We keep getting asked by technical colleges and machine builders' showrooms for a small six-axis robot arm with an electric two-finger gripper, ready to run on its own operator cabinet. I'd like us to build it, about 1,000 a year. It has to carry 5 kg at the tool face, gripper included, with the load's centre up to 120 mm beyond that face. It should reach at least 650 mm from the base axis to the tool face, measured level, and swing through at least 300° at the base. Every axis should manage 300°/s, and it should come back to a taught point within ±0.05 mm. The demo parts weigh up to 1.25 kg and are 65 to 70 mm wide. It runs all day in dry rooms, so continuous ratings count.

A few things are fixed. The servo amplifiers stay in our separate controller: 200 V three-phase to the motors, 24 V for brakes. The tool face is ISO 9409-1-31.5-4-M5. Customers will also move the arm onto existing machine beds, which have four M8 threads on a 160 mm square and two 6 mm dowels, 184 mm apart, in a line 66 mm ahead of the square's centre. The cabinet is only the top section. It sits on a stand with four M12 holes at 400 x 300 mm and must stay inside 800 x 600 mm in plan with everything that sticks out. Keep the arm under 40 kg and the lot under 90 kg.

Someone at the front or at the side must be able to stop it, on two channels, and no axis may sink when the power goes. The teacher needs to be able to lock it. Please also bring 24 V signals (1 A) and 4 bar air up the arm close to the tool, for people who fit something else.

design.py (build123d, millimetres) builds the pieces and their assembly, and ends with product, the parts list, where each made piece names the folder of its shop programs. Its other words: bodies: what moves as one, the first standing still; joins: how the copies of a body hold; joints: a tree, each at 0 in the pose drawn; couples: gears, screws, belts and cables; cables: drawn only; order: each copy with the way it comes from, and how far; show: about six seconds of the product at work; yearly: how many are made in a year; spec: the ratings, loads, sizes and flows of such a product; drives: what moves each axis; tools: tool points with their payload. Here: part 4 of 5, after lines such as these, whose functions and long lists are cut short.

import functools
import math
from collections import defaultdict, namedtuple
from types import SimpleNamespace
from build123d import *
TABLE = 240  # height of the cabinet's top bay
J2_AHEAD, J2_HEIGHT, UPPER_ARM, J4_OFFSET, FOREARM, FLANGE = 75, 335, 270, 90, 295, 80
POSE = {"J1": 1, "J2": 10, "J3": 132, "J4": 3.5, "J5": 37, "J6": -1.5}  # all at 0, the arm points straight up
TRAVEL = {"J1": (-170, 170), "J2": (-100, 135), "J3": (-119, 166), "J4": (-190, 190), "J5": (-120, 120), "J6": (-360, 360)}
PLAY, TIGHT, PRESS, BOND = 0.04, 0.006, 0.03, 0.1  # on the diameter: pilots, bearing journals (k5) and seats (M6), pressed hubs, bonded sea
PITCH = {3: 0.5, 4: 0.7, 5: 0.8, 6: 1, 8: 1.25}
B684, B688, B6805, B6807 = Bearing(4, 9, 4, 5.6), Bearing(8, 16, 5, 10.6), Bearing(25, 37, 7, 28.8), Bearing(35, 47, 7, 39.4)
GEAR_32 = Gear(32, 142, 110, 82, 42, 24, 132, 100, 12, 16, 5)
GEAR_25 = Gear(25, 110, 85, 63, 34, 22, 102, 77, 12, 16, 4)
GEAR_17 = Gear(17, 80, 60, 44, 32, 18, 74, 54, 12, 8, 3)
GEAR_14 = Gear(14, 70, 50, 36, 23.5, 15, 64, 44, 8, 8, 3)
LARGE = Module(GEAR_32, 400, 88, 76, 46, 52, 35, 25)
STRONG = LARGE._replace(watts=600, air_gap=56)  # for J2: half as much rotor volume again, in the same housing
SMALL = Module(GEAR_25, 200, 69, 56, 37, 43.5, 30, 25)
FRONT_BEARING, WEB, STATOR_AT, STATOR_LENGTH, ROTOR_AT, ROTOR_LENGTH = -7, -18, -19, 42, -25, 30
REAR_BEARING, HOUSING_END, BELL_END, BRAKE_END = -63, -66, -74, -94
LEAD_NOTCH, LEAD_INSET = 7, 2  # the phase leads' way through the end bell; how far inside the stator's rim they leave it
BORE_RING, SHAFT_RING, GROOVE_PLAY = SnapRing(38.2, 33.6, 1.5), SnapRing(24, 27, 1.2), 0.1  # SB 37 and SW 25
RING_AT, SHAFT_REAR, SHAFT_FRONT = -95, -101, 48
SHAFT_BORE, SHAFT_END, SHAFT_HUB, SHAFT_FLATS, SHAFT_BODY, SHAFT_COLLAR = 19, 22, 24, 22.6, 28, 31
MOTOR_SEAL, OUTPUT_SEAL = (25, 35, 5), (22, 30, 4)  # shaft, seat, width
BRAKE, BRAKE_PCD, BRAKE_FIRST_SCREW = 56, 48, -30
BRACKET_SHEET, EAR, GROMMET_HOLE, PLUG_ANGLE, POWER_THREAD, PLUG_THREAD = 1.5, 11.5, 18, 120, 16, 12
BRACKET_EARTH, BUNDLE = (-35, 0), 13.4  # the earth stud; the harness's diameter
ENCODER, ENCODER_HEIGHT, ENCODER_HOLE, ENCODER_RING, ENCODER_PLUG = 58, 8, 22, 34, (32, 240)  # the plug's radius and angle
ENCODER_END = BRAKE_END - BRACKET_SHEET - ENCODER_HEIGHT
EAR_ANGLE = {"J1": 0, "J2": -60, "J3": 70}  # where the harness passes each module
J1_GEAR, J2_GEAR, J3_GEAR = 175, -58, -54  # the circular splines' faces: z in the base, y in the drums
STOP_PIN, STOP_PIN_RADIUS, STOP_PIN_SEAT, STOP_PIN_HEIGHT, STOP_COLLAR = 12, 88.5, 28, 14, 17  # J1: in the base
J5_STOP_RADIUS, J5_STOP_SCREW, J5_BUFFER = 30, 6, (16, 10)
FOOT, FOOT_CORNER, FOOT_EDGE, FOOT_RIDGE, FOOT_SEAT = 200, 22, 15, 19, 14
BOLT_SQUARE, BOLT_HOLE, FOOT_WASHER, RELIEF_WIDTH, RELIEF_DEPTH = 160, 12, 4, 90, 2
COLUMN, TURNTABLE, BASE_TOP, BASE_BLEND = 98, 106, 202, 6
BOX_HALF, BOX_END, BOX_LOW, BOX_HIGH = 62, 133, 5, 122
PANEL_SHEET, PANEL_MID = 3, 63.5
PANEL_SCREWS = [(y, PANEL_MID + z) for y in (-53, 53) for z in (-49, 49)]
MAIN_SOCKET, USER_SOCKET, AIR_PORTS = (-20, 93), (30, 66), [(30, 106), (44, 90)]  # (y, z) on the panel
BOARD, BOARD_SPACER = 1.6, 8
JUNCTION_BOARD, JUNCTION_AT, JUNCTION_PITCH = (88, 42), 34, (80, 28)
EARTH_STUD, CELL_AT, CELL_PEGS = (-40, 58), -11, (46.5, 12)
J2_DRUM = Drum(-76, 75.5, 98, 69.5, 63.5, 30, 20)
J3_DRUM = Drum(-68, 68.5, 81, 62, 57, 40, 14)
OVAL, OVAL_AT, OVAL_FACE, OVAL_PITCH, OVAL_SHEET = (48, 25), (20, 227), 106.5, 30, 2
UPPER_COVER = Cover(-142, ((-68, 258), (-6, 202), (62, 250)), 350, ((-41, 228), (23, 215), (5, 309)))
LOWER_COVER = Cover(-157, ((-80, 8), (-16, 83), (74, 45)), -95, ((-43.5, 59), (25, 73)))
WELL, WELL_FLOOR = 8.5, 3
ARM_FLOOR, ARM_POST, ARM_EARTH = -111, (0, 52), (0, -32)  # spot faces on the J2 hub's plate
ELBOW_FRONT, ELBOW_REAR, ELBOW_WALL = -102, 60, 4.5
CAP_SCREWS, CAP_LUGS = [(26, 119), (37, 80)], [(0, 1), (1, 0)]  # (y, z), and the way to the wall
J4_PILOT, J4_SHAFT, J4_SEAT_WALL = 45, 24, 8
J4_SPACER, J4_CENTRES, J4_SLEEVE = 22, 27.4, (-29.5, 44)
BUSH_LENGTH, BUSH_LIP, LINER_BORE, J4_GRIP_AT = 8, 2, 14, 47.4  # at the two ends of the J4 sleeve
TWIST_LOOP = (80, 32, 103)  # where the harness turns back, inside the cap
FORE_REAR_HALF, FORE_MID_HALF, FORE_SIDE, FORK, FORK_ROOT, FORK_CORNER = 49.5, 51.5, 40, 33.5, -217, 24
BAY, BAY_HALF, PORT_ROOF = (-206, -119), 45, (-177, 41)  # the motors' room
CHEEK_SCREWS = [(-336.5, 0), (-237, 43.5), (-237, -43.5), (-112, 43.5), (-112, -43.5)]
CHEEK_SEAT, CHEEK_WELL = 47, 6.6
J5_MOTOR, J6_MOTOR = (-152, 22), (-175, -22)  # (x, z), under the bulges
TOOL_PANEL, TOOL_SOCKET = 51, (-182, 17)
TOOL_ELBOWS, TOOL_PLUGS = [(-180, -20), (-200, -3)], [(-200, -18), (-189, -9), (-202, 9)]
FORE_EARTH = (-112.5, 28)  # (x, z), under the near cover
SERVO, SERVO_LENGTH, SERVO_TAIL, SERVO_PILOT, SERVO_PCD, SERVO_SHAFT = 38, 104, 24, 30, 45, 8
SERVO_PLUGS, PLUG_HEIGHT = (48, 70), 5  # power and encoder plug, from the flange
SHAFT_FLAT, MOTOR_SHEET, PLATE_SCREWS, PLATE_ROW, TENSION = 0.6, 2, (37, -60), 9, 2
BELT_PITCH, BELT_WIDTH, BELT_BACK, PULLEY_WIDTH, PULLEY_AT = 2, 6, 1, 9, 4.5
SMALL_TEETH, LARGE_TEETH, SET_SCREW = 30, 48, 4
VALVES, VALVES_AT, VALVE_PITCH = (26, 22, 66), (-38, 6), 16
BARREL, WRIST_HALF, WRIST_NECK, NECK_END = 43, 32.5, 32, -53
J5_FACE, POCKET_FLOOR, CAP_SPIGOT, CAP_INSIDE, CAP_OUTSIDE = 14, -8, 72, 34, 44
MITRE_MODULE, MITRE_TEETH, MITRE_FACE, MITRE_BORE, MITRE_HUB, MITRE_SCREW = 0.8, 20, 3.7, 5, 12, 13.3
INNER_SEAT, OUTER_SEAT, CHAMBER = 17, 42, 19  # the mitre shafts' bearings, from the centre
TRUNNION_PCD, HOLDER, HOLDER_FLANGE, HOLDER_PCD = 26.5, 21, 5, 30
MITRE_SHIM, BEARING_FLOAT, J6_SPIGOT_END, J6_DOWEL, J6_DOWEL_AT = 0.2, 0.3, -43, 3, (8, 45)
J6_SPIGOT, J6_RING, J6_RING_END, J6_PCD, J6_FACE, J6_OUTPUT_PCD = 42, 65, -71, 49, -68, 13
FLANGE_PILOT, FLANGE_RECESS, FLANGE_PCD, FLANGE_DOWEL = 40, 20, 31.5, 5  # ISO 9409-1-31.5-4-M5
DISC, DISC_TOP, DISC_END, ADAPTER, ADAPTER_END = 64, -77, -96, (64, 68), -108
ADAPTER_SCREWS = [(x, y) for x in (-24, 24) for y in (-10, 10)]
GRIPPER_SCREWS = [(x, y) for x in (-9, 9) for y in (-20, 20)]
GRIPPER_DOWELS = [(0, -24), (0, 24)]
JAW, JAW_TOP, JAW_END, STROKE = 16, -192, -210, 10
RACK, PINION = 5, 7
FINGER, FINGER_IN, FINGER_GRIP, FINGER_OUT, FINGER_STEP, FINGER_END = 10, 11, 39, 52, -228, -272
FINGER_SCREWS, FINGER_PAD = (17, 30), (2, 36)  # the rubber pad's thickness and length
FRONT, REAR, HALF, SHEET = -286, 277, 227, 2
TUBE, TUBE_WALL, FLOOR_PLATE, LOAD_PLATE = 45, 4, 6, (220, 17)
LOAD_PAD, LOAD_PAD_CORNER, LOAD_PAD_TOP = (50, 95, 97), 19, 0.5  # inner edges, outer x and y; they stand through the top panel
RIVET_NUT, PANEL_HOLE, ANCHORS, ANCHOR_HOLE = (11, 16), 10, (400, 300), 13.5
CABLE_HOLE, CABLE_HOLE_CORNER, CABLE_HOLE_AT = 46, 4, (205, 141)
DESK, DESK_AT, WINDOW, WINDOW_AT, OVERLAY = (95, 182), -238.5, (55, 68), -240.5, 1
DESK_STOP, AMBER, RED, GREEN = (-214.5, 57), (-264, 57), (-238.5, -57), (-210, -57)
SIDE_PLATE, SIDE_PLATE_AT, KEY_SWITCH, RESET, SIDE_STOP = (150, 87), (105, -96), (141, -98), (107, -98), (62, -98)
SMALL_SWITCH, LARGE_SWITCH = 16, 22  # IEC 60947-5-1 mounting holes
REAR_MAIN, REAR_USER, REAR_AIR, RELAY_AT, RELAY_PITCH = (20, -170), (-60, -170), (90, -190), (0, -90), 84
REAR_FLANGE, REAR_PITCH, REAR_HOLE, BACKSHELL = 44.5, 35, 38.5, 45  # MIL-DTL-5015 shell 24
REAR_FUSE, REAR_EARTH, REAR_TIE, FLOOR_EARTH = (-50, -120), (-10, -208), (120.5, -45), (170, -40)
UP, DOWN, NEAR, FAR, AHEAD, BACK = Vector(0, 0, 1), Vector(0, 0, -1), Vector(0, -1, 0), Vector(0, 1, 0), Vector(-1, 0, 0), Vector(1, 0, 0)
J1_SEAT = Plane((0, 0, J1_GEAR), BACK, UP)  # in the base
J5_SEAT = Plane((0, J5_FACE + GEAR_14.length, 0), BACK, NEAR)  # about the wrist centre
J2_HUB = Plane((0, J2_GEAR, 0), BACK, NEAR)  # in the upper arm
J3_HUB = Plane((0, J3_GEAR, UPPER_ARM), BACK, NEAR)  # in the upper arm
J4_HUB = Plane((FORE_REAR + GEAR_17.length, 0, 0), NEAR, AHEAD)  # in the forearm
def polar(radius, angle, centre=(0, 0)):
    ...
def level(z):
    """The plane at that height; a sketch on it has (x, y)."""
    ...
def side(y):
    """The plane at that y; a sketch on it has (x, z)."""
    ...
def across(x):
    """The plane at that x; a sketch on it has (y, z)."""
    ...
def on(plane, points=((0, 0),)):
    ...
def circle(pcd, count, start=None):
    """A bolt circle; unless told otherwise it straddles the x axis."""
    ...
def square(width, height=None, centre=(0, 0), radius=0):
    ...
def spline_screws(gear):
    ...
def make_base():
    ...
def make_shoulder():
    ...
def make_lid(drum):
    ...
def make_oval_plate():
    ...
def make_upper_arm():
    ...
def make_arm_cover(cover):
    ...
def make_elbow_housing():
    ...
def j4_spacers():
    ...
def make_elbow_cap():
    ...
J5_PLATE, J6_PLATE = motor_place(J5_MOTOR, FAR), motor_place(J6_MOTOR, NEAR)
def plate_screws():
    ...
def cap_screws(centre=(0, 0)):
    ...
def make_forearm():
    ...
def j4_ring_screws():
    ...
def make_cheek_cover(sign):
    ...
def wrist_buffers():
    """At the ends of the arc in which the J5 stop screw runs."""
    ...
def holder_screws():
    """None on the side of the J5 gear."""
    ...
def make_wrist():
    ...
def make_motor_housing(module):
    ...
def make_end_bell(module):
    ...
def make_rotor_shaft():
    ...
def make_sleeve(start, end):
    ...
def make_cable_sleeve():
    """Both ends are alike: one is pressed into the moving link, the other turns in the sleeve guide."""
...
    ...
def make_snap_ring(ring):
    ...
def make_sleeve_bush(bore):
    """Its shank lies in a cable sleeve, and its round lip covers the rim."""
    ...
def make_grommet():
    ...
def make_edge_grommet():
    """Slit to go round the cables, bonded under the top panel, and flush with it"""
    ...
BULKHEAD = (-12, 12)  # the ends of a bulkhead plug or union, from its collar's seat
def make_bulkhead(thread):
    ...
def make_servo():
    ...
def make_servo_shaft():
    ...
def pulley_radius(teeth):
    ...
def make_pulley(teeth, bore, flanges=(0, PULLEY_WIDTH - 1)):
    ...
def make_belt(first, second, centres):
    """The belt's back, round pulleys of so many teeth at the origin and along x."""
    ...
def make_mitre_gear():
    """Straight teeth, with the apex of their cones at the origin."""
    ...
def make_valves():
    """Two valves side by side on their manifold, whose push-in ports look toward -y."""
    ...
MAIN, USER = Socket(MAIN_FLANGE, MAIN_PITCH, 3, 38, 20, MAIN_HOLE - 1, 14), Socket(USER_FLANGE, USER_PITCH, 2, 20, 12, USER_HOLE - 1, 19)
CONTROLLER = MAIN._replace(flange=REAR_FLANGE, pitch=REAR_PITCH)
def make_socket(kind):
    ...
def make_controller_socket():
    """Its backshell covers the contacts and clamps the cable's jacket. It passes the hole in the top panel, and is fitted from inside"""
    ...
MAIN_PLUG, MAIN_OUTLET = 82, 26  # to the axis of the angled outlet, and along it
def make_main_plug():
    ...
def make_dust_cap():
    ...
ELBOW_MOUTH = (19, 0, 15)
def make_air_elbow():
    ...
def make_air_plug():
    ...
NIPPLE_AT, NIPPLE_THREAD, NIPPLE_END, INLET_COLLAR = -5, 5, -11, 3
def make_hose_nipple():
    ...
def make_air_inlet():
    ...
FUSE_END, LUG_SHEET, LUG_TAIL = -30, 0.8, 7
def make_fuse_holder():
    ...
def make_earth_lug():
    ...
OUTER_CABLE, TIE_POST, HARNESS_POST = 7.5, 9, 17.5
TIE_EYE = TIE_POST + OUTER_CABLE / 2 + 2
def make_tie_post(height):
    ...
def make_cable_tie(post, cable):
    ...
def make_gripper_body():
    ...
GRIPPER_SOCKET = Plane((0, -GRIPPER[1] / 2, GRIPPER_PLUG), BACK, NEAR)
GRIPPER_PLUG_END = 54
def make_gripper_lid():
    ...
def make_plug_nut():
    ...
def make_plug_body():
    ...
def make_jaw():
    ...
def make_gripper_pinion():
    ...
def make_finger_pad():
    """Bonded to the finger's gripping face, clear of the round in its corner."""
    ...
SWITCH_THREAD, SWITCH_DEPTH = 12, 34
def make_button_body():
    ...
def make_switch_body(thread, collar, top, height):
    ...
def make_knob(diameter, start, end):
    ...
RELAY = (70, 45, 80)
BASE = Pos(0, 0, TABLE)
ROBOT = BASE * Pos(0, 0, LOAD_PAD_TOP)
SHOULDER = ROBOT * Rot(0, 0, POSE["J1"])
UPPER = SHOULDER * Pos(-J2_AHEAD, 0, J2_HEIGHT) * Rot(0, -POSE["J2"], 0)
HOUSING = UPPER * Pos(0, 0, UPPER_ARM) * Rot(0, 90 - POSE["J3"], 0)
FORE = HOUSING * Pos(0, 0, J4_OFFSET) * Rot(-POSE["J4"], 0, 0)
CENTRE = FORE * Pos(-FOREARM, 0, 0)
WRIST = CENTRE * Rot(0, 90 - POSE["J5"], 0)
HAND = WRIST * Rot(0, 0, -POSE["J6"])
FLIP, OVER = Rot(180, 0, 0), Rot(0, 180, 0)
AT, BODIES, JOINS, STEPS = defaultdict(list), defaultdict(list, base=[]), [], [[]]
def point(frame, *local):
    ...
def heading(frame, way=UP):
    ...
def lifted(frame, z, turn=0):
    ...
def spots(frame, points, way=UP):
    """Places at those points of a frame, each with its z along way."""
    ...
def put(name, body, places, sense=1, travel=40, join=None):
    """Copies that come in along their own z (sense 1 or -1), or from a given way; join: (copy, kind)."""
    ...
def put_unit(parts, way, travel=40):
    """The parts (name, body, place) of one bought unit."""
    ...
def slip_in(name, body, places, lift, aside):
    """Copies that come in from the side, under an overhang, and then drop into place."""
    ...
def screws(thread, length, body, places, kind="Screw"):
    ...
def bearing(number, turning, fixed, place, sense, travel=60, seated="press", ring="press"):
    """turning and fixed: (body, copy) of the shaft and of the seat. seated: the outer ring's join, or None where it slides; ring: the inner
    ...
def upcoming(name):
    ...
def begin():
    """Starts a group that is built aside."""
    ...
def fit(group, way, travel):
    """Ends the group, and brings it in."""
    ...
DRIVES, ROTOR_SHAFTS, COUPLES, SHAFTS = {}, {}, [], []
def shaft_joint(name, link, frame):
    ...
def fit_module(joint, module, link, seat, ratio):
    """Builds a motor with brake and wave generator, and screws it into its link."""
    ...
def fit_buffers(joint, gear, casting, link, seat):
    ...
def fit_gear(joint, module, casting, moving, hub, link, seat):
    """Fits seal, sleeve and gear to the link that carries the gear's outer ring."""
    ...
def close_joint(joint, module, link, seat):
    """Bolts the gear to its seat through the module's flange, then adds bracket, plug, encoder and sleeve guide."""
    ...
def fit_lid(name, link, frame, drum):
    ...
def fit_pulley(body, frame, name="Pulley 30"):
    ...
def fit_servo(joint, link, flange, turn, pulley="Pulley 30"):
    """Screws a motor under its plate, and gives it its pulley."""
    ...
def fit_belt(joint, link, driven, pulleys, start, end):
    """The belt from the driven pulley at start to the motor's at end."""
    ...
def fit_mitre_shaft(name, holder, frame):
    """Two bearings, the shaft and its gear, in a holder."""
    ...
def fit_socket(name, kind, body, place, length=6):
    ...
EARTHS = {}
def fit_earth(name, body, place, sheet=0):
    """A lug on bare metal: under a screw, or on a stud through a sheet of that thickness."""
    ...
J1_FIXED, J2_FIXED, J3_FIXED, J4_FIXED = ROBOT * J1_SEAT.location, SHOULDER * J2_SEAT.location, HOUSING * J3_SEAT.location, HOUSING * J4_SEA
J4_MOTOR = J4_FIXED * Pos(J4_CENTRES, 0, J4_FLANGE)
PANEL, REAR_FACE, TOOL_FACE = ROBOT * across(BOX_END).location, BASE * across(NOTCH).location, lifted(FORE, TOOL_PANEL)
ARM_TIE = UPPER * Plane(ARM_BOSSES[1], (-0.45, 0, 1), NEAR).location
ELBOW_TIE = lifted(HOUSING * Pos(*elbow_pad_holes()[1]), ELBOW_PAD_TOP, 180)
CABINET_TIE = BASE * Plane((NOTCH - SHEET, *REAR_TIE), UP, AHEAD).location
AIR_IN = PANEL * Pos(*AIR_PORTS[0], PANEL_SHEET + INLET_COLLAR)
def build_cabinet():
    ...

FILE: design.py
def build_wrist():
    """Sets the wrist in the fork, and fits its three shafts."""
    far, gear = CENTRE * Plane((0, 0, 0), BACK, FAR).location, WRIST * J5_SEAT.location
    begin()
    wrist = put("Wrist", "wrist", WRIST)
    put("Wrist buffer", "wrist", spots(WRIST, on(side(J5_BUFFER[1] - WRIST_HALF), wrist_buffers()), NEAR), join=(wrist, "glue"))
    fit("wrist", heading(FORE, AHEAD), 120)
    screws(J5_STOP_SCREW, 16, "forearm", spots(CENTRE, [(J5_STOP_RADIUS, -FORE_SIDE, 0)], NEAR), "Dome screw")
    bearing(684, ("J5 input", "J5 shaft-1"), ("wrist", wrist), lifted(far, J5_FACE - B684.width), 1, seated=None)
    output, _ = put_unit([("Flexspline J5", "wrist", gear), ("Circular spline J5", "forearm", CENTRE * J5_SEAT.location)], heading(far))
    screws(3, 20, "wrist", spots(lifted(gear, GEAR_14.length - GEAR_14.ring), circle(GEAR_14.outer_pcd, GEAR_14.outer_count), DOWN))
    begin()
    shaft = put("J5 shaft", "J5 input", far)
    wave = put("Wave generator J5", "J5 input", CENTRE * J5_SEAT.location, -1, 40, (shaft, "press"))
    bearing(688, ("J5 input", shaft), ("forearm", "Gear cap-1"), lifted(far, CAP_BEARING), 1, seated="glue")
    fit("J5 input", heading(far), 50)
    put("Gear cap", "forearm", far)
    screws(3, 10, "forearm", spots(lifted(far, CAP_OUTSIDE - CAP_SINK), spline_screws(GEAR_14)))
    screws(4, 10, "forearm", spots(lifted(far, CAP_OUTSIDE), cap_screws()))
    j5_pulley = fit_pulley("J5 input", lifted(far, PULLEY_SEAT))
    shaft_joint("J5 input", "forearm", CENTRE * J5_SEAT.location)
    COUPLES.append({"follows": "J5 input", "drive": "J5", "ratio": -80, "between": [wave, output], "unit": True})

    near = WRIST * Plane((0, 0, 0), BACK, NEAR).location
    cross = lifted(near, 0, 180 / MITRE_TEETH)
    begin()
    trunnion = put("Trunnion", "wrist", near)
    bearing(6807, ("wrist", trunnion), ("forearm", "Forearm-1"), lifted(near, FORE_SIDE - B6807.width), -1, seated="glue")
    _, first = fit_mitre_shaft("J6 cross shaft", trunnion, cross)
    j6_pulley = fit_pulley("J6 cross shaft", lifted(cross, PULLEY_SEAT))
    pulley_steps = [STEPS[-1].pop(-2), STEPS[-1].pop()]
    fit("trunnion", heading(near), 50)
    screws(3, 25, "wrist", spots(lifted(near, OUTER_SEAT - TRUNNION_SINK), circle(TRUNNION_PCD, 4)))
    STEPS[-1].extend(pulley_steps)

    down = WRIST * FLIP
    begin()
    shaft, second = fit_mitre_shaft("J6 input", put("Bearing holder", "wrist", down), down)
    fit("J6 input", heading(down), 60)
    screws(3, 8, "wrist", spots(lifted(down, OUTER_SEAT - HOLDER_SINK), holder_screws()))
    wave = put("Wave generator J6", "J6 input", down, 1, 20, (shaft, "glue"))
    _, output = put_unit([("Gear housing J6", "wrist", WRIST), ("Flexspline J6", "hand", HAND)], heading(down))
    screws(3, 25, "wrist", spots(lifted(WRIST, J6_RING_END), circle(J6_PCD, 8), DOWN))
    put("Dowel 3x10", "hand", HAND * Pos(*polar(*J6_DOWEL_AT), J6_FACE - 4), -1, 20, (output, "press"))
    put("Tool flange", "hand", HAND, -1)
    screws(3, 10, "hand", spots(lifted(HAND, FLANGE_FLOOR + FLANGE_SINK), circle(J6_OUTPUT_PCD, 4, 0), DOWN))
    COUPLES.append({"follows": "J6 input", "drive": "J6", "ratio": -50, "between": [wave, output], "unit": True})
    COUPLES.append({"follows": "J6 cross shaft", "drive": "J6 input", "ratio": -1, "between": [first, second]})
    return ("J5 input", j5_pulley, lifted(far, PULLEY_SEAT)), ("J6 cross shaft", j6_pulley, lifted(near, PULLEY_SEAT))


def build_forearm():
    fork = put("Forearm", "forearm", FORE)
    hub = FORE * J4_HUB.location
    j5, j6 = build_wrist()
    put("Harness grip", "forearm", lifted(hub, J4_GRIP_AT), 1, 12, (fork, "glue"))
    fit_earth("forearm", "forearm", FORE * side(-FORE_SIDE).location * Pos(*FORE_EARTH) * Rot(0, 0, 90))
    fit_socket("Signal socket", USER, "forearm", TOOL_FACE * Pos(*TOOL_SOCKET))  # socket and nipples get their lines while the bay is empty
    put("Hose nipple", "forearm", spots(lifted(TOOL_FACE, NIPPLE_AT), TOOL_ELBOWS + TOOL_PLUGS))
    for joint, plate, turn, (driven, pulley, start) in (("J6", J6_PLATE, 180, j6), ("J5", J5_PLATE, 0, j5)):
        flange = FORE * plate.location
        begin()
        put("Wrist motor plate", "forearm", flange)
        driver = fit_servo(joint, "forearm", flange, turn)
        if joint == "J6":
            put("Valves", "forearm", flange * Pos(*VALVES_AT), -1, 120)
            screws(3, 6, "forearm", spots(lifted(flange, MOTOR_SHEET), valve_screws()))
        fit(f"{joint} motor", heading(flange), 120)
        screws(3, 8, "forearm", spots(lifted(flange, MOTOR_SHEET), plate_screws()))
        fit_belt(joint, "forearm", driven, [driver, pulley], start, lifted(flange, PULLEY_AT))
    put("Dust cap", "forearm", TOOL_FACE * Pos(*TOOL_SOCKET))
    put("Air plug", "forearm", spots(TOOL_FACE, TOOL_PLUGS))
    put("Air elbow", "forearm", [TOOL_FACE * Pos(*at) * Rot(0, 0, 238) for at in TOOL_ELBOWS])
    for name, way in (("Near cheek cover", NEAR), ("Far cheek cover", FAR)):
        put(name, "forearm", FORE, heading(FORE, way))
        screws(3, 12, "forearm", spots(FORE, on(side(way.Y * CHEEK_SEAT), CHEEK_SCREWS), way))
    sleeve = put("Short sleeve", "forearm", hub, -1, 30, (fork, "glue"))
    put("Sleeve liner", "forearm", lifted(hub, J4_SLEEVE[0]) * FLIP, join=(sleeve, "glue"))
    output, _, wave = put_unit([("Flexspline J4", "forearm", lifted(hub, 0, 180 / GEAR_17.outer_count)),
                                ("Circular spline J4", "elbow", lifted(J4_FIXED, 0, 180 / GEAR_17.inner_count)), ("Wave generator J4", "J4 input", J4_FIXED)], -heading(hub), 90)
    screws(3, 25, "forearm", spots(lifted(hub, GEAR_17.length - GEAR_17.ring), j4_ring_screws(), DOWN))
    shaft_joint("J4 input", "elbow", J4_FIXED)
    COUPLES.append({"follows": "J4 input", "drive": "J4", "ratio": -50, "between": [wave, output], "unit": True})
    return put("Pulley 48", "J4 input", lifted(J4_FIXED, J4_PULLEY), -1, 20, (wave, "glue"))


def build_elbow():
    fit_buffers("J3", GEAR_25, put("Elbow housing", "elbow", HOUSING), "elbow", J3_FIXED)
    fit_module("J3", SMALL, "elbow", J3_FIXED, 100)
    begin()
    pulley = build_forearm()
    fit("forearm", heading(J4_FIXED), 90)
    back = lifted(J4_FIXED, -J4_SEAT_WALL)
    put("Screw M3x14", "elbow", spots(back, circle(GEAR_17.inner_pcd, GEAR_17.inner_count, 0), DOWN), 1, 145)
    put("Motor spacer", "elbow", spots(back, j4_spacers(), DOWN))
    fit_belt("J4", "elbow", "J4 input", [upcoming("Plain pulley"), pulley], lifted(J4_FIXED, J4_PULLEY), lifted(J4_MOTOR, PULLEY_AT))
    begin()
    put("J4 motor plate", "elbow", lifted(J4_FIXED, J4_FLANGE))
    fit_servo("J4", "elbow", J4_MOTOR, 0, "Plain pulley")  # without flanges, it slides end-on into the slack belt
    fit("J4 motor", -heading(J4_FIXED), 130)
    screws(3, 6, "elbow", spots(lifted(J4_FIXED, J4_FLANGE), j4_spacers(), DOWN))
    put("Elbow cap", "elbow", HOUSING, heading(HOUSING, BACK))
    screws(4, 10, "elbow", spots(HOUSING, on(across(ELBOW_REAR + WELL_FLOOR), CAP_SCREWS), BACK))


def build_connector_panel():
    outside, board = lifted(PANEL, PANEL_SHEET), lifted(PANEL * Pos(0, JUNCTION_AT), -BOARD_SPACER) * FLIP
    put("Connector panel", "base", PANEL)
    fit_socket("Main socket", MAIN, "base", outside * Pos(*MAIN_SOCKET))
    fit_socket("Signal socket", USER, "base", outside * Pos(*USER_SOCKET))
    put("Black dust cap", "base", outside * Pos(*USER_SOCKET))
    put("Air inlet", "base", spots(outside, AIR_PORTS))
    put("Nut M12", "base", spots(PANEL, AIR_PORTS, DOWN))
    put("Base air elbow", "base", [AIR_IN, outside * Pos(*AIR_PORTS[1], INLET_COLLAR)])
    fit_earth("base", "base", PANEL * Pos(*EARTH_STUD) * OVER, PANEL_SHEET)
    put("Panel spacer", "base", spots(PANEL, junction_spacers(), DOWN))
    screws(3, 6, "base", spots(outside, junction_spacers()), "Dome screw")
    put("Junction board", "base", board)
    screws(3, 6, "base", spots(lifted(board, BOARD), square(*JUNCTION_PITCH)))


def build_arm():
    base, stop = put("Base", "base", ROBOT), ROBOT * Pos(-STOP_PIN_RADIUS, 0, BASE_TOP)
    pin = put("Stop pin", "base", stop, join=(base, "press"))
    put("Stop collar", "base", stop, join=(pin, "press"))
    fit_module("J1", LARGE, "base", J1_FIXED, -80)
    begin()
    fit_gear("J1", LARGE, put("Shoulder", "shoulder", SHOULDER), "shoulder", SHOULDER * J1_SEAT.location, "base", J1_FIXED)
    fit("shoulder", UP, 170)
    close_joint("J1", LARGE, "base", J1_FIXED)
    fit_buffers("J2", GEAR_32, "Shoulder-1", "shoulder", J2_FIXED)
    fit_module("J2", STRONG, "shoulder", J2_FIXED, -80)
    begin()
    arm = put("Upper arm", "upper arm", UPPER)
    post = UPPER * Plane(on(side(ARM_FLOOR), [ARM_POST])[0], UP, NEAR).location
    put_unit([("Harness post", "upper arm", post), ("Harness tie", "upper arm", post)], heading(post), 70)
    fit_earth("upper arm", "upper arm", UPPER * side(ARM_FLOOR).location * Pos(*ARM_EARTH))
    fit_gear("J2", LARGE, arm, "upper arm", UPPER * J2_HUB.location, "shoulder", J2_FIXED)
    fit_gear("J3", SMALL, arm, "upper arm", UPPER * J3_HUB.location, "elbow", J3_FIXED)
    fit("upper arm", heading(J2_FIXED), 170)
    close_joint("J2", LARGE, "shoulder", J2_FIXED)
    begin()
    build_elbow()
    fit("elbow", -heading(J3_FIXED), 170)
    close_joint("J3", SMALL, "elbow", J3_FIXED)
    begin()
    build_connector_panel()
    fit("connector panel", BACK, 40)
    screws(4, 10, "base", spots(lifted(PANEL, PANEL_SHEET), PANEL_SCREWS))
    fit_lid("Shoulder lid", "shoulder", SHOULDER * Pos(-J2_AHEAD, 0, J2_HEIGHT), J2_DRUM)
    fit_lid("Elbow lid", "elbow", HOUSING, J3_DRUM)
    for way in (NEAR, FAR):
        pad = SHOULDER * Plane((OVAL_AT[0], way.Y * OVAL_FACE, OVAL_AT[1]), BACK, way).location
        put("Oval plate", "shoulder", pad)
        screws(4, 8, "shoulder", spots(lifted(pad, OVAL_SHEET), circle(OVAL_PITCH, 2, 0)), "Dome screw")
    for name, cover in (("Upper cover", UPPER_COVER), ("Lower cover", LOWER_COVER)):
        put(name, "upper arm", UPPER, heading(UPPER, NEAR))
        screws(4, 10, "upper arm", spots(UPPER, on(side(cover.seam - WELL_FLOOR), cover.screws), NEAR))
    for body, place in (("upper arm", ARM_TIE), ("elbow", ELBOW_TIE)):
        put_unit([("Tie post", body, place), ("Cable tie", body, place)], heading(place))


def build_hand():
    put("Dowel 5x12", "hand", HAND * Pos(FLANGE_PCD / 2, 0, -FLANGE - 5.5), -1, 20, ("Tool flange-1", "press"))
    put("Adapter disc", "hand", HAND, -1)
    screws(5, 16, "hand", spots(lifted(HAND, DISC_END + DISC_SINK), circle(FLANGE_PCD, 4), DOWN))
    begin()
    jaws = {"far jaw": HAND, "near jaw": HAND * Rot(0, 0, 180)}
    put_unit([("Gripper body", "hand", HAND), ("Gripper lid", "hand", HAND), ("Gripper pinion", "pinion", HAND),
              *[("Jaw", body, place) for body, place in jaws.items()]], UP)
    plate = put("Adapter plate", "hand", HAND)
    put("Dowel 4x24", "hand", spots(lifted(HAND, ADAPTER_END - 6), GRIPPER_DOWELS), join=(plate, "press"))
    screws(4, 12, "hand", spots(lifted(HAND, DISC_END - ADAPTER_SINK), GRIPPER_SCREWS))
    fit("gripper", -heading(HAND), 30)
    put("Screw M4x12", "hand", spots(lifted(HAND, ADAPTER_END + ADAPTER_SINK), ADAPTER_SCREWS, DOWN), 1, 125)
    for body, place in jaws.items():
        finger = put("Finger", body, place, -1)
        screws(3, 16, body, spots(lifted(place, FINGER_STEP + FINGER_SINK), [(0, y) for y in FINGER_SCREWS], DOWN))
        put("Finger pad", body, place, heading(place, NEAR), 20, (finger, "glue"))
    socket = HAND * GRIPPER_SOCKET.location
    put_unit([("Gripper plug nut", "hand", socket), ("Gripper plug", "hand", socket)], heading(socket))
    shaft_joint("pinion", "hand", lifted(HAND, JAW_TOP + RACK))
    per_degree = math.radians(PINION / 2)
    COUPLES.append({"follows": "pinion", "drive": "jaws", "ratio": -1 / per_degree, "between": ["Gripper pinion-1", "Jaw-1"], "unit": True})
    COUPLES.append({"follows": "near jaw", "drive": "pinion", "ratio": -per_degree, "between": ["Jaw-2", "Gripper pinion-1"], "unit": True})


build_cabinet()
begin()
build_arm()
fit("arm", UP, 60)
for flank in (NEAR, FAR):
    bolts = [p for p in square(BOLT_SQUARE) if p[1] * flank.Y > 0]
    slip_in("Foot washer", "base", spots(lifted(ROBOT, FOOT_SEAT), bolts), 20, flank * 250)
    slip_in("Screw M8x35", "base", spots(lifted(ROBOT, FOOT_SEAT + FOOT_WASHER), bolts), 45, flank * 250)
put("Main plug", "base", lifted(PANEL * Pos(*MAIN_SOCKET), PANEL_SHEET), 1, 20)
build_hand()


# ================================================================ Cables

LOOP, BOARD_PLUG_HEIGHT = -127.5, 3.5  # where the bundle turns behind a module
# Each line's place in the bundle's section, (y, z) in the forearm, and its diameter
LANES = {"J2": (1.6, 4, 4.5), "J3": (-1.1, -4.4, 4), "J4": (-2.5, 4.1, 3.5), "J5": (-4.8, -0.6, 3.5), "J6": (4.8, -0.2, 3.5),
         "air": (2.9, -3.6, 4), "user": (-1, 1, 3.2), "earth": (-2.1, -1.5, 2), "J2 encoder": (2, 0.6, 2.2), "J3 encoder": (-4.2, -3.5, 2.2),
         "J4 encoder": (0.6, -1.3, 2.2), "J5 encoder": (-4.9, 2.4, 2.2), "J6 encoder": (4.8, 2.7, 2.2)}
TRUNK_PLUG, ENCODER_PLUGS = (0, 15), {f"J{k + 1}": (13 * k - 32.5, 2.5) for k in range(6)}  # on the junction board
VALVE_PORTS, VALVE_INLET, TUBE_LANES = -143, -136, (-23, 0, -19, -15, 15)  # x in the forearm; y of each tool port's tube between the motors
EARTH_COLOUR = "#9bb820"
CABLES = []


def marks(body, frame, *points):
    return [(body, point(frame, *p)) for p in points]


def lead(d, colour, corners, bend=3.2):
    """A cable from corner to corner, each rounded with so many diameters' radius."""
    ways = [(b[1] - a[1]).normalized() for a, b in zip(corners, corners[1:])]
    through = [(*corners[0], ways[0])]
    for (body, corner), before, after in zip(corners[1:], ways, ways[1:]):
        half = math.radians(before.get_angle(after)) / 2
        reach, middle = bend * d * math.tan(half), (before + after).normalized()
        if reach < 0.5:
            through.append((body, corner, middle))
        else:
            crown = corner + (after - before).normalized() * bend * d * (1 / math.cos(half) - 1)
            through += [(body, corner - before * reach, before), (body, crown, middle), (body, corner + after * reach, after)]
    through.append((*corners[-1], ways[-1]))
    CABLES.append({"d": d, "finish": f"{colour} rubber", "through": [[body, list(p), list(way)] for body, p, way in through]})


def hanging(d, colour, places, end_way):
    """A cable that hangs in a smooth curve."""
    chords = [b[1] - a[1] for a, b in zip(places, places[1:])]
    ways = [chords[0], *(a * (b.length / a.length) + b * (a.length / b.length) for a, b in zip(chords, chords[1:])), end_way]
    CABLES.append({"d": d, "finish": f"{colour} rubber", "through": [[body, list(p), list(w.normalized())] for (body, p), w in zip(places, ways)]})


def harness():
    """The corners of the bundle's middle line by name, from the forearm back to the base."""
    line = {"forearm": marks("forearm", FORE, (BAY[1] - 5, 0, 0)), "J4 sleeve": marks("elbow", J4_FIXED, (0, 0, J4_SLEEVE[0])),
            "cap": marks("elbow", HOUSING, (TWIST_LOOP[0], 0, J4_OFFSET)), "twist loop": marks("elbow", HOUSING, TWIST_LOOP),
            "elbow": marks("elbow", HOUSING, (polar(SMALL.ear, EAR_ANGLE["J3"])[0], *TWIST_LOOP[1:]))}
    for joint, module, frame, link, other, beside, beyond in (("J3", SMALL, J3_FIXED, "elbow", "upper arm", J3_GEAR - 8, 80),
                                                              ("J2", LARGE, J2_FIXED, "shoulder", "upper arm", J2_GEAR, 80),
                                                              ("J1", LARGE, J1_FIXED, "base", "shoulder", -72, 76)):
        seat = lifted(frame, 0, EAR_ANGLE[joint])
        passage = {"beside": marks(link, seat, (module.ear, 0, beside)), "loop": marks(link, seat, (module.ear, 0, LOOP)),
                   "sleeve": marks(link, seat, (0, 0, LOOP)), "hub": marks(other, seat, (0, 0, beyond))}
        line |= {f"{joint} {name}": passage[name] for name in list(passage)[::1 if joint == "J3" else -1]}
    return {name: mark for name, (mark,) in line.items()}

def lane(of, first, last):
    """One line's way in the bundle, from one corner out to another."""
    line, corners = harness(), {}
    points = [point(FORE, -FOREARM, 0, 0)] + [p for _, p in line.values()] + [point(ROBOT, BOX_END, 0, J1_GEAR - 72)]
    offset = heading(FORE, Vector(0, *LANES[of][:2]))
    for k, (name, (body, corner)) in enumerate(line.items()):
        before, after = (corner - points[k]).normalized(), (points[k + 2] - corner).normalized()
        mitre = (before + after).normalized()
        corners[name] = body, corner + offset - before * offset.dot(mitre) / before.dot(mitre)
        offset -= mitre * 2 * offset.dot(mitre)
    names = list(corners)[::-1]
    return [corners[n] for n in names[names.index(first):names.index(last) + 1]]


def behind(joint, radius, angle, z):
    """Into a plug on the back of a module."""
    body, frame = {"J1": ("base", J1_FIXED), "J2": ("shoulder", J2_FIXED), "J3": ("elbow", J3_FIXED)}[joint]
    return marks(body, frame, *[(*polar(radius, angle + EAR_ANGLE[joint]), at) for at in (LOOP, z)])


def to_earth(name, height):
    """Down onto an earth lug."""
    return marks(*EARTHS[name], (0, 0, height), (0, 0, 0))


def from_main(of, last):
    """From the main socket's back into the bundle."""
    corners = lane(of, "J1 beside", last)
    shift = (corners[0][1] - harness()["J1 beside"][1]) * 2
    return marks("base", PANEL * Pos(*MAIN_SOCKET) * Pos(shift.Y, shift.Z, PANEL_SHEET - MAIN.back), (0, 0, 0), (0, 0, -10)) + corners


def from_junction(at, reach=26):
    return marks("base", lifted(PANEL * Pos(at[0], JUNCTION_AT - at[1]), -BOARD_SPACER - BOARD), (0, 0, -BOARD_PLUG_HEIGHT), (0, 0, -reach))


def wire_modules():
    back, socket = BRAKE_END - BRACKET_SHEET, lifted(PANEL * Pos(*MAIN_SOCKET), PANEL_SHEET - MAIN.back)
    ways = {"J1": marks("base", socket, (12, -8, 0), (12, -8, -25)) + marks("base", J1_FIXED, (50, 50, LOOP)),
            "J2": from_main("J2", "J2 loop"), "J3": from_main("J3", "J3 sleeve")}
    for joint, module, body, frame, d, last in (("J1", LARGE, "base", J1_FIXED, 4, None), ("J2", STRONG, "shoulder", J2_FIXED, LANES["J2"][2], "J2 loop"),
                                                ("J3", SMALL, "elbow", J3_FIXED, LANES["J3"][2], "J3 sleeve")):
        seat, rim, notch = lifted(frame, 0, EAR_ANGLE[joint] + PLUG_ANGLE), module.stator / 2 - LEAD_INSET, (HOUSING_END + BELL_END) / 2
        lead(d, "orange", ways[joint] + behind(joint, module.ear, PLUG_ANGLE, back - BULKHEAD[1]))
        for y in (-1.7, 0, 1.7):
            lead(1.6, "orange", marks(body, seat, (rim, y, STATOR_AT - STATOR_LENGTH), (rim, y, notch), (module.ear, y, notch), (module.ear, y, back - BULKHEAD[0])))
        for y in (-1, 1):
            lead(1.4, "yellow", marks(body, seat, (BRAKE / 2, y, BRAKE_END + 7), (module.ear - POWER_THREAD / 2, y, BRAKE_END + 7)))
        lead(1.6, EARTH_COLOUR, marks(body, seat, (module.ear - 5.2, 7.3, back - 8)) + to_earth(joint, 8 - LUG_SHEET))
        way = lane(f"{joint} encoder", "J1 beside", last) if last else []
        lead(2.2, "green", from_junction(ENCODER_PLUGS[joint]) + way + behind(joint, *ENCODER_PLUG, ENCODER_END))
    lead(4, "green", marks("base", socket, (0, -14, 0), (0, -14, -29)) + from_junction(TRUNK_PLUG, 30)[::-1])

    lead(2, EARTH_COLOUR, marks("base", socket, (-12, -8, 0), (-12, -8, -11)) + to_earth("base", 21))
    stud = {joint: to_earth(joint, back - LOOP) for joint in ways}
    for corners in (to_earth("base", 21)[::-1] + marks("base", J1_FIXED, (0, -60, LOOP)) + stud["J1"],
                    stud["J1"][::-1] + lane("earth", "J1 sleeve", "J2 loop") + stud["J2"],
                    stud["J2"][::-1] + lane("earth", "J2 sleeve", "J2 hub") + to_earth("upper arm", 27),
                    to_earth("upper arm", 27)[::-1] + lane("earth", "J2 hub", "J3 sleeve") + stud["J3"],
                    stud["J3"][::-1] + lane("earth", "J3 loop", "forearm")
                    + marks("forearm", FORE, (BAY[1] - 9, -FORE_SIDE - 8, 8)) + to_earth("forearm", 8)):
        lead(LANES["earth"][2], EARTH_COLOUR, corners)


def wire_forearm():
    (power, encoder), plug = SERVO_PLUGS, SERVO / 2 + PLUG_HEIGHT / 2
    j5, j6 = FORE * J5_PLATE.location, lifted(FORE * J6_PLATE.location, 0, 180)
    for joint, body, frame, last, entry, turns in (("J4", "elbow", J4_MOTOR, "J3 beside", -6, (-J4_CENTRES - 12, -J4_CENTRES - 12)),
                                                   ("J5", "forearm", j5, "forearm", 6, (12, 14)), ("J6", "forearm", j6, "forearm", 6, (30, 30))):
        ends = [marks(body, frame, (turn, plug, -at), (entry, plug, -at)) for turn, at in zip(turns, (power, encoder))]
        lead(LANES[joint][2], "orange", from_main(joint, last) + ends[0])
        lead(2.2, "green", from_junction(ENCODER_PLUGS[joint]) + lane(f"{joint} encoder", "J1 beside", last) + ends[1])

    (x, y), valve_top, socket_back = TOOL_SOCKET, J6_MOTOR[1] - VALVES_AT[1] + VALVES[1] / 2, TOOL_PANEL - USER.back
    lead(LANES["user"][2], "grey", marks("base", PANEL * Pos(*USER_SOCKET), (0, 0, PANEL_SHEET - USER.back), (0, 0, -26)) + lane("user", "J1 beside", "forearm")
         + marks("forearm", FORE, (-150, y + 2, 0), (x + 3, y + 2, 0), (x + 3, y + 2, socket_back)))
    lead(LANES["user"][2], "grey", marks("forearm", FORE * Pos(0, y + 5.5), (x - 2, 0, socket_back), (x - 2, 0, 0), (VALVE_INLET, 0, 0), (VALVE_INLET, 0, valve_top)))
    air_y, air_z, tube = LANES["air"]
    lead(tube, "blue", marks("base", lifted(AIR_IN, BULKHEAD[0] - INLET_COLLAR), (0, 0, 0), (0, 0, -8)) + lane("air", "J1 beside", "J4 sleeve")
         + marks("forearm", FORE, (VALVE_INLET, air_y, air_z), (VALVE_INLET, air_y, valve_top)))
    barb = TOOL_PANEL + NIPPLE_AT + NIPPLE_END
    for (x, y), gap in zip(TOOL_ELBOWS + TOOL_PLUGS, TUBE_LANES):
        lead(tube, "blue", marks("forearm", FORE, (VALVE_PORTS, gap, valve_top), (VALVE_PORTS, gap, 0), (x, gap, 0), (x, y, barb - 6), (x, y, barb)))


def wire_cabinet():
    terminals = iter([(RELAY_AT[0] + x, RELAY_AT[1] + y) for x in (-28, -14, 0, 14, 28) for y in (-12, 12)])

    def to_relay(height):
        at = next(terminals)
        return marks("base", BASE, (*at, height), (*at, FLOOR_PLATE + RELAY[2] - TABLE))

    def rear(at, start, end):
        return marks("base", REAR_FACE * Pos(*at), (0, 0, -start), (0, 0, -end))

    pins, clamp = OVERLAY - SWITCH_DEPTH, SHEET + CONTROLLER.thickness + BACKSHELL
    for k, (at, z) in enumerate(((RED, pins), (GREEN, pins), ((WINDOW_AT, 0), -SHEET - 14), (AMBER, pins), (DESK_STOP, pins))):
        lead(4, "grey", marks("base", BASE, (*at, z), (*at, 6 * k - 130)) + to_relay(6 * k - 130))
    for x, z in (SIDE_STOP, RESET, KEY_SWITCH):
        lead(4, "grey", marks("base", BASE, (x, HALF + pins, z), (x, HALF + pins - 25, z)) + to_relay(z))
    first, second = rear_holes()["user"][0]
    lead(5, "grey", rear(first, USER.back, 50) + to_relay(-125))
    lead(5, "red", rear(rear_holes()["lead"][0][0], 0, 55) + rear(REAR_FUSE, 55, -FUSE_END))
    lead(4, "red", marks("base", REAR_FACE * Pos(*REAR_FUSE), (-5, 0, FUSE_END + 6), (-28, 0, FUSE_END + 6)) + to_relay(-100))
    lead(2.5, EARTH_COLOUR, rear((REAR_MAIN[0] - 8, REAR_MAIN[1] - 8), clamp, clamp + 12) + to_earth("rear panel", clamp + 9))
    lead(2.5, EARTH_COLOUR, to_earth("rear panel", 12)[::-1] + to_earth("frame", 30))

    hole_x, hole_y = CABLE_HOLE_AT
    outlet = (BOX_END + PANEL_SHEET + MAIN_PLUG, MAIN_SOCKET[0] + MAIN_OUTLET, MAIN_SOCKET[1] + LOAD_PAD_TOP)
    lead(18, "#4b4c4f", marks("base", BASE, outlet, (outlet[0], 166, 97), (hole_x - 3, hole_y, -12), (hole_x - 9, hole_y - 18, -80), (110, *REAR_MAIN))
         + rear(REAR_MAIN, clamp, 0)[:1], 3.05)
    lead(4, "#22252a", marks("base", AIR_IN, ELBOW_MOUTH, (ELBOW_MOUTH[0] + 14, 0, ELBOW_MOUTH[2]))
         + marks("base", BASE, (196, 130, 74), (192, hole_y + 17, 50), (192, hole_y + 15, -110), (175, *REAR_AIR)) + rear(REAR_AIR, -BULKHEAD[0], 0)[:1], 6)
    socket = HAND * GRIPPER_SOCKET.location
    hanging(OUTER_CABLE, "black", rear(second, USER.back, 40)
            + marks("base", BASE, (168, -10, -160), (184, 60, -126), (212, 108, -84))
            + marks("base", CABINET_TIE, (-7, 0, TIE_EYE), (7, 0, TIE_EYE))
            + marks("base", BASE, (221, 125, 0), (221, 122, 40), (219, 92, 74), (218, 30, 76),
                    (216, -12, 72), (205, -44, 72), (178, -72, 46), (142, -95, 17), (86, -120, 7), (23, -140, 20), (-29, -150, 53), (-52, -152, 120))
            + marks("shoulder", BASE, (-38, -155, 192), (3, -160, 266))
            + marks("upper arm", BASE, (14, -162, 352), (-8, -160, 452), (-34, -158, 505))
            + marks("upper arm", ARM_TIE, (-8, 0, TIE_EYE), (0, 0, TIE_EYE), (5, 0, TIE_EYE))
            + marks("upper arm", UPPER, (50, -148, 223), (61, -114, 229), (64, -84, 232))
            + marks("elbow", HOUSING, (52, -62, -60), (80, -48, -22), (94, -30, 17), (112, -4, 48), (117, 9, 88), (109, 11, 120), (88, 9, 137), (43, -3, 153))
            + marks("elbow", ELBOW_TIE, (-7, 0, TIE_EYE), (7, 0, TIE_EYE))
            + marks("elbow", HOUSING, (-40, 1, 160), (-72, 26, 152), (-96, 54, 138))
            + marks("forearm", BASE, (-272, 86, 565), (-248, 112, 470), (-230, 123, 399))
            + marks("wrist", BASE, (-208, 108, 362), (-190, 70, 332), (-174, 30, 321), (-164, -8, 326), (-178, -40, 338), (-221, -64, 347), (-265, -68, 346))
            + marks("hand", HAND, (74, -52, -94), (41, -46, -111), (14, -46, -135), (-14, -58, -147), (-26, -82, -146), (-18, -108, -134), (6, -125, -118),
                    (39, -124, -113), (69, -97, -116), (64, -68, -124), (33, -62, -134), (-6, -86, -142), (-22, -118, -146), (-24, -150, -146),
                    (-2, -170, -140), (19, -154, -129), (10, -122, -124))
            + marks("hand", socket, (0, 0, GRIPPER_PLUG_END)), -heading(socket))


wire_modules()
wire_forearm()
wire_cabinet()


# ================================================================ Product

CASTING, LIGHT_BAR, LIGHT_SHEET = "aluminium A356", "aluminium 6061-T6", "aluminium 5052-H32"
SHAFT_STEEL, STEEL_SHEET, FRAME_STEEL = "alloy steel 42CrMo4", "steel DC01", "mild steel S235"
WHITE, WHITE_PLASTIC, PALE_GREY, URETHANE = "#ecebe8 paint", "#ecebe8 plastic", "#c9d0d8 paint", "#c98a2b rubber"
GEARS = {joint: f"strain wave reducer with crossed-roller bearing, size {size}, {ratio}:1"
         for joint, size, ratio in (("J1", 32, 80), ("J2", 32, 80), ("J3", 25, 100), ("J4", 17, 50), ("J5", 14, 80), ("J6", 11, 50))}
MOTOR_600, MOTOR_400, MOTOR_200 = (f"frameless servo motor 200 V {watts} W, {torque} N m" for watts, torque in ((600, 1.91), (400, 1.27), (200, 0.64)))
ENCODER_UNIT = "inductive hollow-shaft kit encoder, 19 bit absolute, multiturn counting on its backup supply, RS-485, 5 V 0.4 W"
SERVO_UNIT = "AC servomotor 200 V 80 W, 0.25 N m, with 24 V brake and absolute encoder"
BRAKE_UNIT = "spring-applied brake 24 V 7 W, 1.5 N m"
GRIPPER_UNIT = "parallel gripper with brushless servo motor, rack and pinion, 24 V 12 W, 10 mm a jaw, 215 N"
GRIPPER_LEAD, TIE_UNIT = "moulded M12 plug, 5 poles", "tie post M5 with cable tie"
BUTTON_UNIT, RESET_UNIT, KEY_UNIT = "push button 16 mm, 24 V", "push button 22 mm, 24 V", "key switch 22 mm, 24 V, with two keys"
DESK_STOP_UNIT, SIDE_STOP_UNIT = (f"emergency stop button {d} mm, two break contacts, 24 V" for d in (SMALL_SWITCH, LARGE_SWITCH))


def made(folder, material, finish):
    return {"folder": folder, "material": material, "finish": finish}


def bought(name, finish, grams, threads=None, **more):
    return {"bought": name, "finish": finish, "grams": grams, **({"threads": threads} if threads else {}), **more}


def thread(outside, d, pitch, start, end):
    return {"male": outside, "d": d, "pitch": pitch or PITCH[d], "from": list(start), "to": list(end)}


def male(d, start, end, pitch=None):
    return [thread(True, d, pitch, UP * start, UP * end)]


def female(d, way, points, depth, pitch=None):
    return [thread(False, d, pitch, Vector(p), Vector(p) - way * depth) for p in points]


def spline_threads(gear):
    return female(gear.screw, DOWN, on(level(0), spline_screws(gear)), 10)


def pulley_thread(teeth, bore):
    return female(3, BACK, [(pulley_radius(teeth), 0, PULLEY_WIDTH / 2)], pulley_radius(teeth) - bore / 2)


def spacer(length):
    return bought(f"hexagon spacer M3 x {length}, male and female", "brass", round(length / 4),
                  male(3, 0, -SPACER_STUD) + female(3, UP, [(0, 0, length)], SPACER_THREAD))


def dust_cap(colour, finish):
    return bought(f"{colour} screw-on dust cap M20 x 1", finish, 3, female(USER.barrel, DOWN, [(0, 0, 3)], USER.front - 3, 1), material="LDPE")


def axis(name, fixed, moving, frame, way):
    return {"name": name, "type": "hinge", "on": fixed, "moves": moving, "at": list(frame.position), "axis": list(heading(frame, way)),
            "range": [limit - POSE[name] for limit in TRAVEL[name]]}


def jaw(name, body, way):
    return {"name": name, "type": "slide", "on": "hand", "moves": body, "at": list(point(HAND, 0, 0, JAW_TOP)), "axis": list(heading(HAND, way)), "range": [0, STROKE]}


def drive(joint, rated, peak, speed, **more):
    return {"joint": joint, "by": DRIVES[joint], "rated": rated, "peak": peak, "speed": speed, "brake": True, **more}


if __name__ == "__main__":
    assembly = Compound(children=[
        AT["Base"][0] * make_base(),  # Base-1
        AT["Shoulder"][0] * make_shoulder(),  # Shoulder-1
        AT["Upper arm"][0] * make_upper_arm(),  # Upper arm-1
        AT["Elbow housing"][0] * make_elbow_housing(),  # Elbow housing-1
        AT["Forearm"][0] * make_forearm(),  # Forearm-1
        AT["Wrist"][0] * make_wrist(),  # Wrist-1
        AT["Shoulder lid"][0] * make_lid(J2_DRUM),  # Shoulder lid-1
        AT["Elbow lid"][0] * make_lid(J3_DRUM),  # Elbow lid-1
        AT["Upper cover"][0] * make_arm_cover(UPPER_COVER),  # Upper cover-1
        AT["Lower cover"][0] * make_arm_cover(LOWER_COVER),  # Lower cover-1
        AT["Elbow cap"][0] * make_elbow_cap(),  # Elbow cap-1
        AT["Near cheek cover"][0] * make_cheek_cover(-1),  # Near cheek cover-1
        AT["Far cheek cover"][0] * make_cheek_cover(1),  # Far cheek cover-1
        *[place * make_oval_plate() for place in AT["Oval plate"]],  # Oval plate
        *[place * make_motor_housing(LARGE) for place in AT["Motor housing 32"]],  # Motor housing 32
        *[place * make_end_bell(LARGE) for place in AT["End bell 32"]],  # End bell 32
        *[place * make_harness_bracket(LARGE) for place in AT["Harness bracket 32"]],  # Harness bracket 32
        AT["Motor housing 25"][0] * make_motor_housing(SMALL),  # Motor housing 25-1
        AT["End bell 25"][0] * make_end_bell(SMALL),  # End bell 25-1
        AT["Harness bracket 25"][0] * make_harness_bracket(SMALL),  # Harness bracket 25-1
        *[place * make_rotor_shaft() for place in AT["Rotor shaft"]],  # Rotor shaft
        *[place * make_cable_sleeve() for place in AT["Cable sleeve"]],  # Cable sleeve
        *[place * make_sleeve_guide() for place in AT["Sleeve guide"]],  # Sleeve guide
        AT["Short sleeve"][0] * make_sleeve(*J4_SLEEVE),  # Short sleeve-1
        AT["Stop pin"][0] * make_stop_pin(),  # Stop pin-1
        AT["Stop collar"][0] * make_ring(STOP_PIN - 0.2, STOP_COLLAR, STOP_PIN_HEIGHT),  # Stop collar-1
        AT["Stop dog 32"][0] * make_stop_dog(GEAR_32),  # Stop dog 32-1
        AT["Stop dog 25"][0] * make_stop_dog(GEAR_25),  # Stop dog 25-1
        *[place * make_buffer(GEAR_32) for place in AT["Buffer 32"]],  # Buffer 32
        *[place * make_buffer(GEAR_25) for place in AT["Buffer 25"]],  # Buffer 25
        *[place * make_dowel(J5_BUFFER[0] - BOND, J5_BUFFER[1]) for place in AT["Wrist buffer"]],  # Wrist buffer
        *[place * make_encoder() for place in AT["Encoder"]],  # Encoder
        AT["Junction board"][0] * make_junction_board(),  # Junction board-1
        AT["Connector panel"][0] * make_connector_panel(),  # Connector panel-1
        AT["J4 motor plate"][0] * make_j4_motor_plate(),  # J4 motor plate-1
        *[place * make_wrist_motor_plate() for place in AT["Wrist motor plate"]],  # Wrist motor plate
        AT["Gear cap"][0] * make_gear_cap(),  # Gear cap-1
        AT["Trunnion"][0] * make_trunnion(),  # Trunnion-1
        AT["Bearing holder"][0] * make_bearing_holder(),  # Bearing holder-1
        AT["Adapter disc"][0] * make_adapter_disc(),  # Adapter disc-1
        AT["Adapter plate"][0] * make_adapter_plate(),  # Adapter plate-1
        *[place * make_finger() for place in AT["Finger"]],  # Finger
        AT["J5 shaft"][0] * make_j5_shaft(),  # J5 shaft-1
        *[place * make_mitre_shaft() for place in AT["Mitre shaft"]],  # Mitre shaft
        AT["Tool flange"][0] * make_tool_flange(),  # Tool flange-1
        AT["Floor plate"][0] * make_floor_plate(),  # Floor plate-1
        *[place * make_post() for place in AT["Post"]],  # Post
        *[place * make_side_rail() for place in AT["Side rail"]],  # Side rail
        *[place * make_cross_rail() for place in AT["Cross rail"]],  # Cross rail
        AT["Load plate"][0] * make_load_plate(),  # Load plate-1
        AT["Top panel"][0] * make_top_panel(),  # Top panel-1
        AT["Front panel"][0] * make_front_panel(),  # Front panel-1
        AT["Rear panel"][0] * make_rear_panel(),  # Rear panel-1
        AT["Side panel"][0] * make_side_panel(False),  # Side panel-1
        AT["Switch panel"][0] * make_side_panel(True),  # Switch panel-1
        AT["Desk plate"][0] * make_desk_plate(),  # Desk plate-1
        AT["Switch plate"][0] * make_switch_plate(),  # Switch plate-1
        AT["Circular spline J1"][0] * make_circular_spline(GEAR_32),  # Circular spline J1-1
        AT["Flexspline J1"][0] * make_flexspline(GEAR_32),  # Flexspline J1-1
        AT["Wave generator J1"][0] * make_wave_generator(GEAR_32),  # Wave generator J1-1
        AT["Circular spline J2"][0] * make_circular_spline(GEAR_32),  # Circular spline J2-1
        AT["Flexspline J2"][0] * make_flexspline(GEAR_32),  # Flexspline J2-1
        AT["Wave generator J2"][0] * make_wave_generator(GEAR_32),  # Wave generator J2-1
        AT["Circular spline J3"][0] * make_circular_spline(GEAR_25),  # Circular spline J3-1
        AT["Flexspline J3"][0] * make_flexspline(GEAR_25),  # Flexspline J3-1
        AT["Wave generator J3"][0] * make_wave_generator(GEAR_25),  # Wave generator J3-1
        AT["Circular spline J4"][0] * make_circular_spline(GEAR_17),  # Circular spline J4-1
        AT["Flexspline J4"][0] * make_flexspline(GEAR_17),  # Flexspline J4-1
        AT["Wave generator J4"][0] * make_j4_input(),  # Wave generator J4-1
        AT["Circular spline J5"][0] * make_circular_spline(GEAR_14),  # Circular spline J5-1
        AT["Flexspline J5"][0] * make_flexspline(GEAR_14),  # Flexspline J5-1
        AT["Wave generator J5"][0] * make_wave_generator(GEAR_14),  # Wave generator J5-1
        AT["Gear housing J6"][0] * make_j6_housing(),  # Gear housing J6-1
        AT["Flexspline J6"][0] * make_j6_output(),  # Flexspline J6-1
        AT["Wave generator J6"][0] * make_j6_wave_generator(),  # Wave generator J6-1
        AT["Stator 600 W"][0] * make_stator(STRONG),  # Stator 600 W-1
        AT["Stator 400 W"][0] * make_stator(LARGE),  # Stator 400 W-1
        AT["Rotor 600 W"][0] * make_rotor(STRONG),  # Rotor 600 W-1
        AT["Rotor 400 W"][0] * make_rotor(LARGE),  # Rotor 400 W-1
        AT["Stator 200 W"][0] * make_stator(SMALL),  # Stator 200 W-1
        AT["Rotor 200 W"][0] * make_rotor(SMALL),  # Rotor 200 W-1
        *[place * make_brake() for place in AT["Brake"]],  # Brake
        *[place * make_brake_disc() for place in AT["Brake disc"]],  # Brake disc
        *[place * make_ring(SHAFT_END, ENCODER_RING, RING_AT - SHAFT_REAR) for place in AT["Encoder ring"]],  # Encoder ring
        *[place * make_servo() for place in AT["Servomotor"]],  # Servomotor
        *[place * make_servo_shaft() for place in AT["Servomotor shaft"]],  # Servomotor shaft
        AT["Bearing 684 inner"][0] * make_inner_ring(B684),  # Bearing 684 inner-1
        AT["Bearing 684 outer"][0] * make_outer_ring(B684),  # Bearing 684 outer-1
        *[place * make_inner_ring(B688) for place in AT["Bearing 688 inner"]],  # Bearing 688 inner
        *[place * make_outer_ring(B688) for place in AT["Bearing 688 outer"]],  # Bearing 688 outer
        *[place * make_inner_ring(B6805) for place in AT["Bearing 6805 inner"]],  # Bearing 6805 inner
        *[place * make_outer_ring(B6805) for place in AT["Bearing 6805 outer"]],  # Bearing 6805 outer
        AT["Bearing 6807 inner"][0] * make_inner_ring(B6807),  # Bearing 6807 inner-1
        AT["Bearing 6807 outer"][0] * make_outer_ring(B6807),  # Bearing 6807 outer-1
        *[place * make_wave_spring() for place in AT["Wave spring"]],  # Wave spring
        *[place * make_snap_ring(BORE_RING) for place in AT["Bore snap ring"]],  # Bore snap ring
        *[place * make_snap_ring(SHAFT_RING) for place in AT["Shaft snap ring"]],  # Shaft snap ring
        *[place * make_ring(MITRE_BORE, 10, MITRE_SHIM) for place in AT["Shim"]],  # Shim
        *[place * make_lip_seal(*MOTOR_SEAL) for place in AT["Motor seal"]],  # Motor seal
        *[place * make_lip_seal(*OUTPUT_SEAL) for place in AT["Output seal"]],  # Output seal
        *[place * make_o_ring(GEAR_32) for place in AT["O ring 32"]],  # O ring 32
        *[place * make_o_ring(GEAR_25) for place in AT["O ring 25"]],  # O ring 25
        *[place * make_pulley(SMALL_TEETH, SERVO_SHAFT) for place in AT["Pulley 30"]],  # Pulley 30
        AT["Pulley 48"][0] * make_pulley(LARGE_TEETH, J4_SHAFT),  # Pulley 48-1
        AT["Plain pulley"][0] * make_pulley(SMALL_TEETH, SERVO_SHAFT, ()),  # Plain pulley-1
        AT["Belt J4"][0] * make_belt(LARGE_TEETH, SMALL_TEETH, J4_CENTRES),  # Belt J4-1
        AT["Belt J5"][0] * make_belt(SMALL_TEETH, SMALL_TEETH, math.dist(J5_MOTOR, (-FOREARM, 0))),  # Belt J5-1
        AT["Belt J6"][0] * make_belt(SMALL_TEETH, SMALL_TEETH, math.dist(J6_MOTOR, (-FOREARM, 0))),  # Belt J6-1
        *[place * make_mitre_gear() for place in AT["Mitre gear"]],  # Mitre gear
        AT["Valves"][0] * make_valves(),  # Valves-1
        *[place * make_grommet() for place in AT["Grommet"]],  # Grommet
        AT["Edge grommet"][0] * make_edge_grommet(),  # Edge grommet-1
        AT["Harness grip"][0] * make_sleeve_bush(BUNDLE),  # Harness grip-1
        AT["Sleeve liner"][0] * make_sleeve_bush(LINER_BORE),  # Sleeve liner-1
        *[place * make_bulkhead(POWER_THREAD) for place in AT["Motor plug"]],  # Motor plug
        AT["Air union"][0] * make_bulkhead(PLUG_THREAD),  # Air union-1
        AT["Main socket"][0] * make_socket(MAIN),  # Main socket-1
        AT["Controller socket"][0] * make_controller_socket(),  # Controller socket-1
        AT["Main plug"][0] * make_main_plug(),  # Main plug-1
        *[place * make_socket(USER) for place in AT["Signal socket"]],  # Signal socket
        AT["Dust cap"][0] * make_dust_cap(),  # Dust cap-1
        *[place * make_dust_cap() for place in AT["Black dust cap"]],  # Black dust cap
        *[place * make_air_elbow() for place in AT["Air elbow"]],  # Air elbow
        *[place * make_air_elbow() for place in AT["Base air elbow"]],  # Base air elbow
        *[place * make_air_plug() for place in AT["Air plug"]],  # Air plug
        *[place * make_earth_lug() for place in AT["Earth lug"]],  # Earth lug
        *[place * make_tie_post(TIE_POST) for place in AT["Tie post"]],  # Tie post
        *[place * make_cable_tie(TIE_POST, OUTER_CABLE) for place in AT["Cable tie"]],  # Cable tie
        AT["Harness post"][0] * make_tie_post(HARNESS_POST),  # Harness post-1
        AT["Harness tie"][0] * make_cable_tie(HARNESS_POST, BUNDLE),  # Harness tie-1
        *[place * make_hose_nipple() for place in AT["Hose nipple"]],  # Hose nipple
        *[place * make_air_inlet() for place in AT["Air inlet"]],  # Air inlet
        AT["Fuse holder"][0] * make_fuse_holder(),  # Fuse holder-1
        *[place * make_ring(8, RIVET_NUT[0], RIVET_NUT[1]) for place in AT["Rivet nut"]],  # Rivet nut
        *[place * make_nut(3, 5.5, BOARD_SPACER) for place in AT["Panel spacer"]],  # Panel spacer
        AT["Gripper body"][0] * make_gripper_body(),  # Gripper body-1
        AT["Gripper lid"][0] * make_gripper_lid(),  # Gripper lid-1
        *[place * make_jaw() for place in AT["Jaw"]],  # Jaw
        AT["Gripper pinion"][0] * make_gripper_pinion(),  # Gripper pinion-1
        *[place * make_finger_pad() for place in AT["Finger pad"]],  # Finger pad

        AT["Gripper plug nut"][0] * make_plug_nut(),  # Gripper plug nut-1
        AT["Gripper plug"][0] * make_plug_body(),  # Gripper plug-1
        *[place * make_button_body() for place in AT["Button"]],  # Button
        AT["Amber cap"][0] * make_knob(12, 2, 6),  # Amber cap-1
        AT["Red cap"][0] * make_knob(12, 2, 6),  # Red cap-1
        AT["Green cap"][0] * make_knob(12, 2, 6),  # Green cap-1
        AT["Desk stop"][0] * make_switch_body(SMALL_SWITCH, 24, 22, 2),  # Desk stop-1
        AT["Desk stop knob"][0] * make_knob(27, 2, 16.5),  # Desk stop knob-1
        AT["Side stop"][0] * make_switch_body(LARGE_SWITCH, 40, 31, 17),  # Side stop-1
        AT["Side stop knob"][0] * make_knob(30, 17, 36),  # Side stop knob-1
        AT["Reset switch"][0] * make_switch_body(LARGE_SWITCH, 28, 26, 5),  # Reset switch-1
        AT["Reset cap"][0] * make_knob(21, 5, 7),  # Reset cap-1
        AT["Key switch"][0] * make_switch_body(LARGE_SWITCH, 28, 20, 12),  # Key switch-1
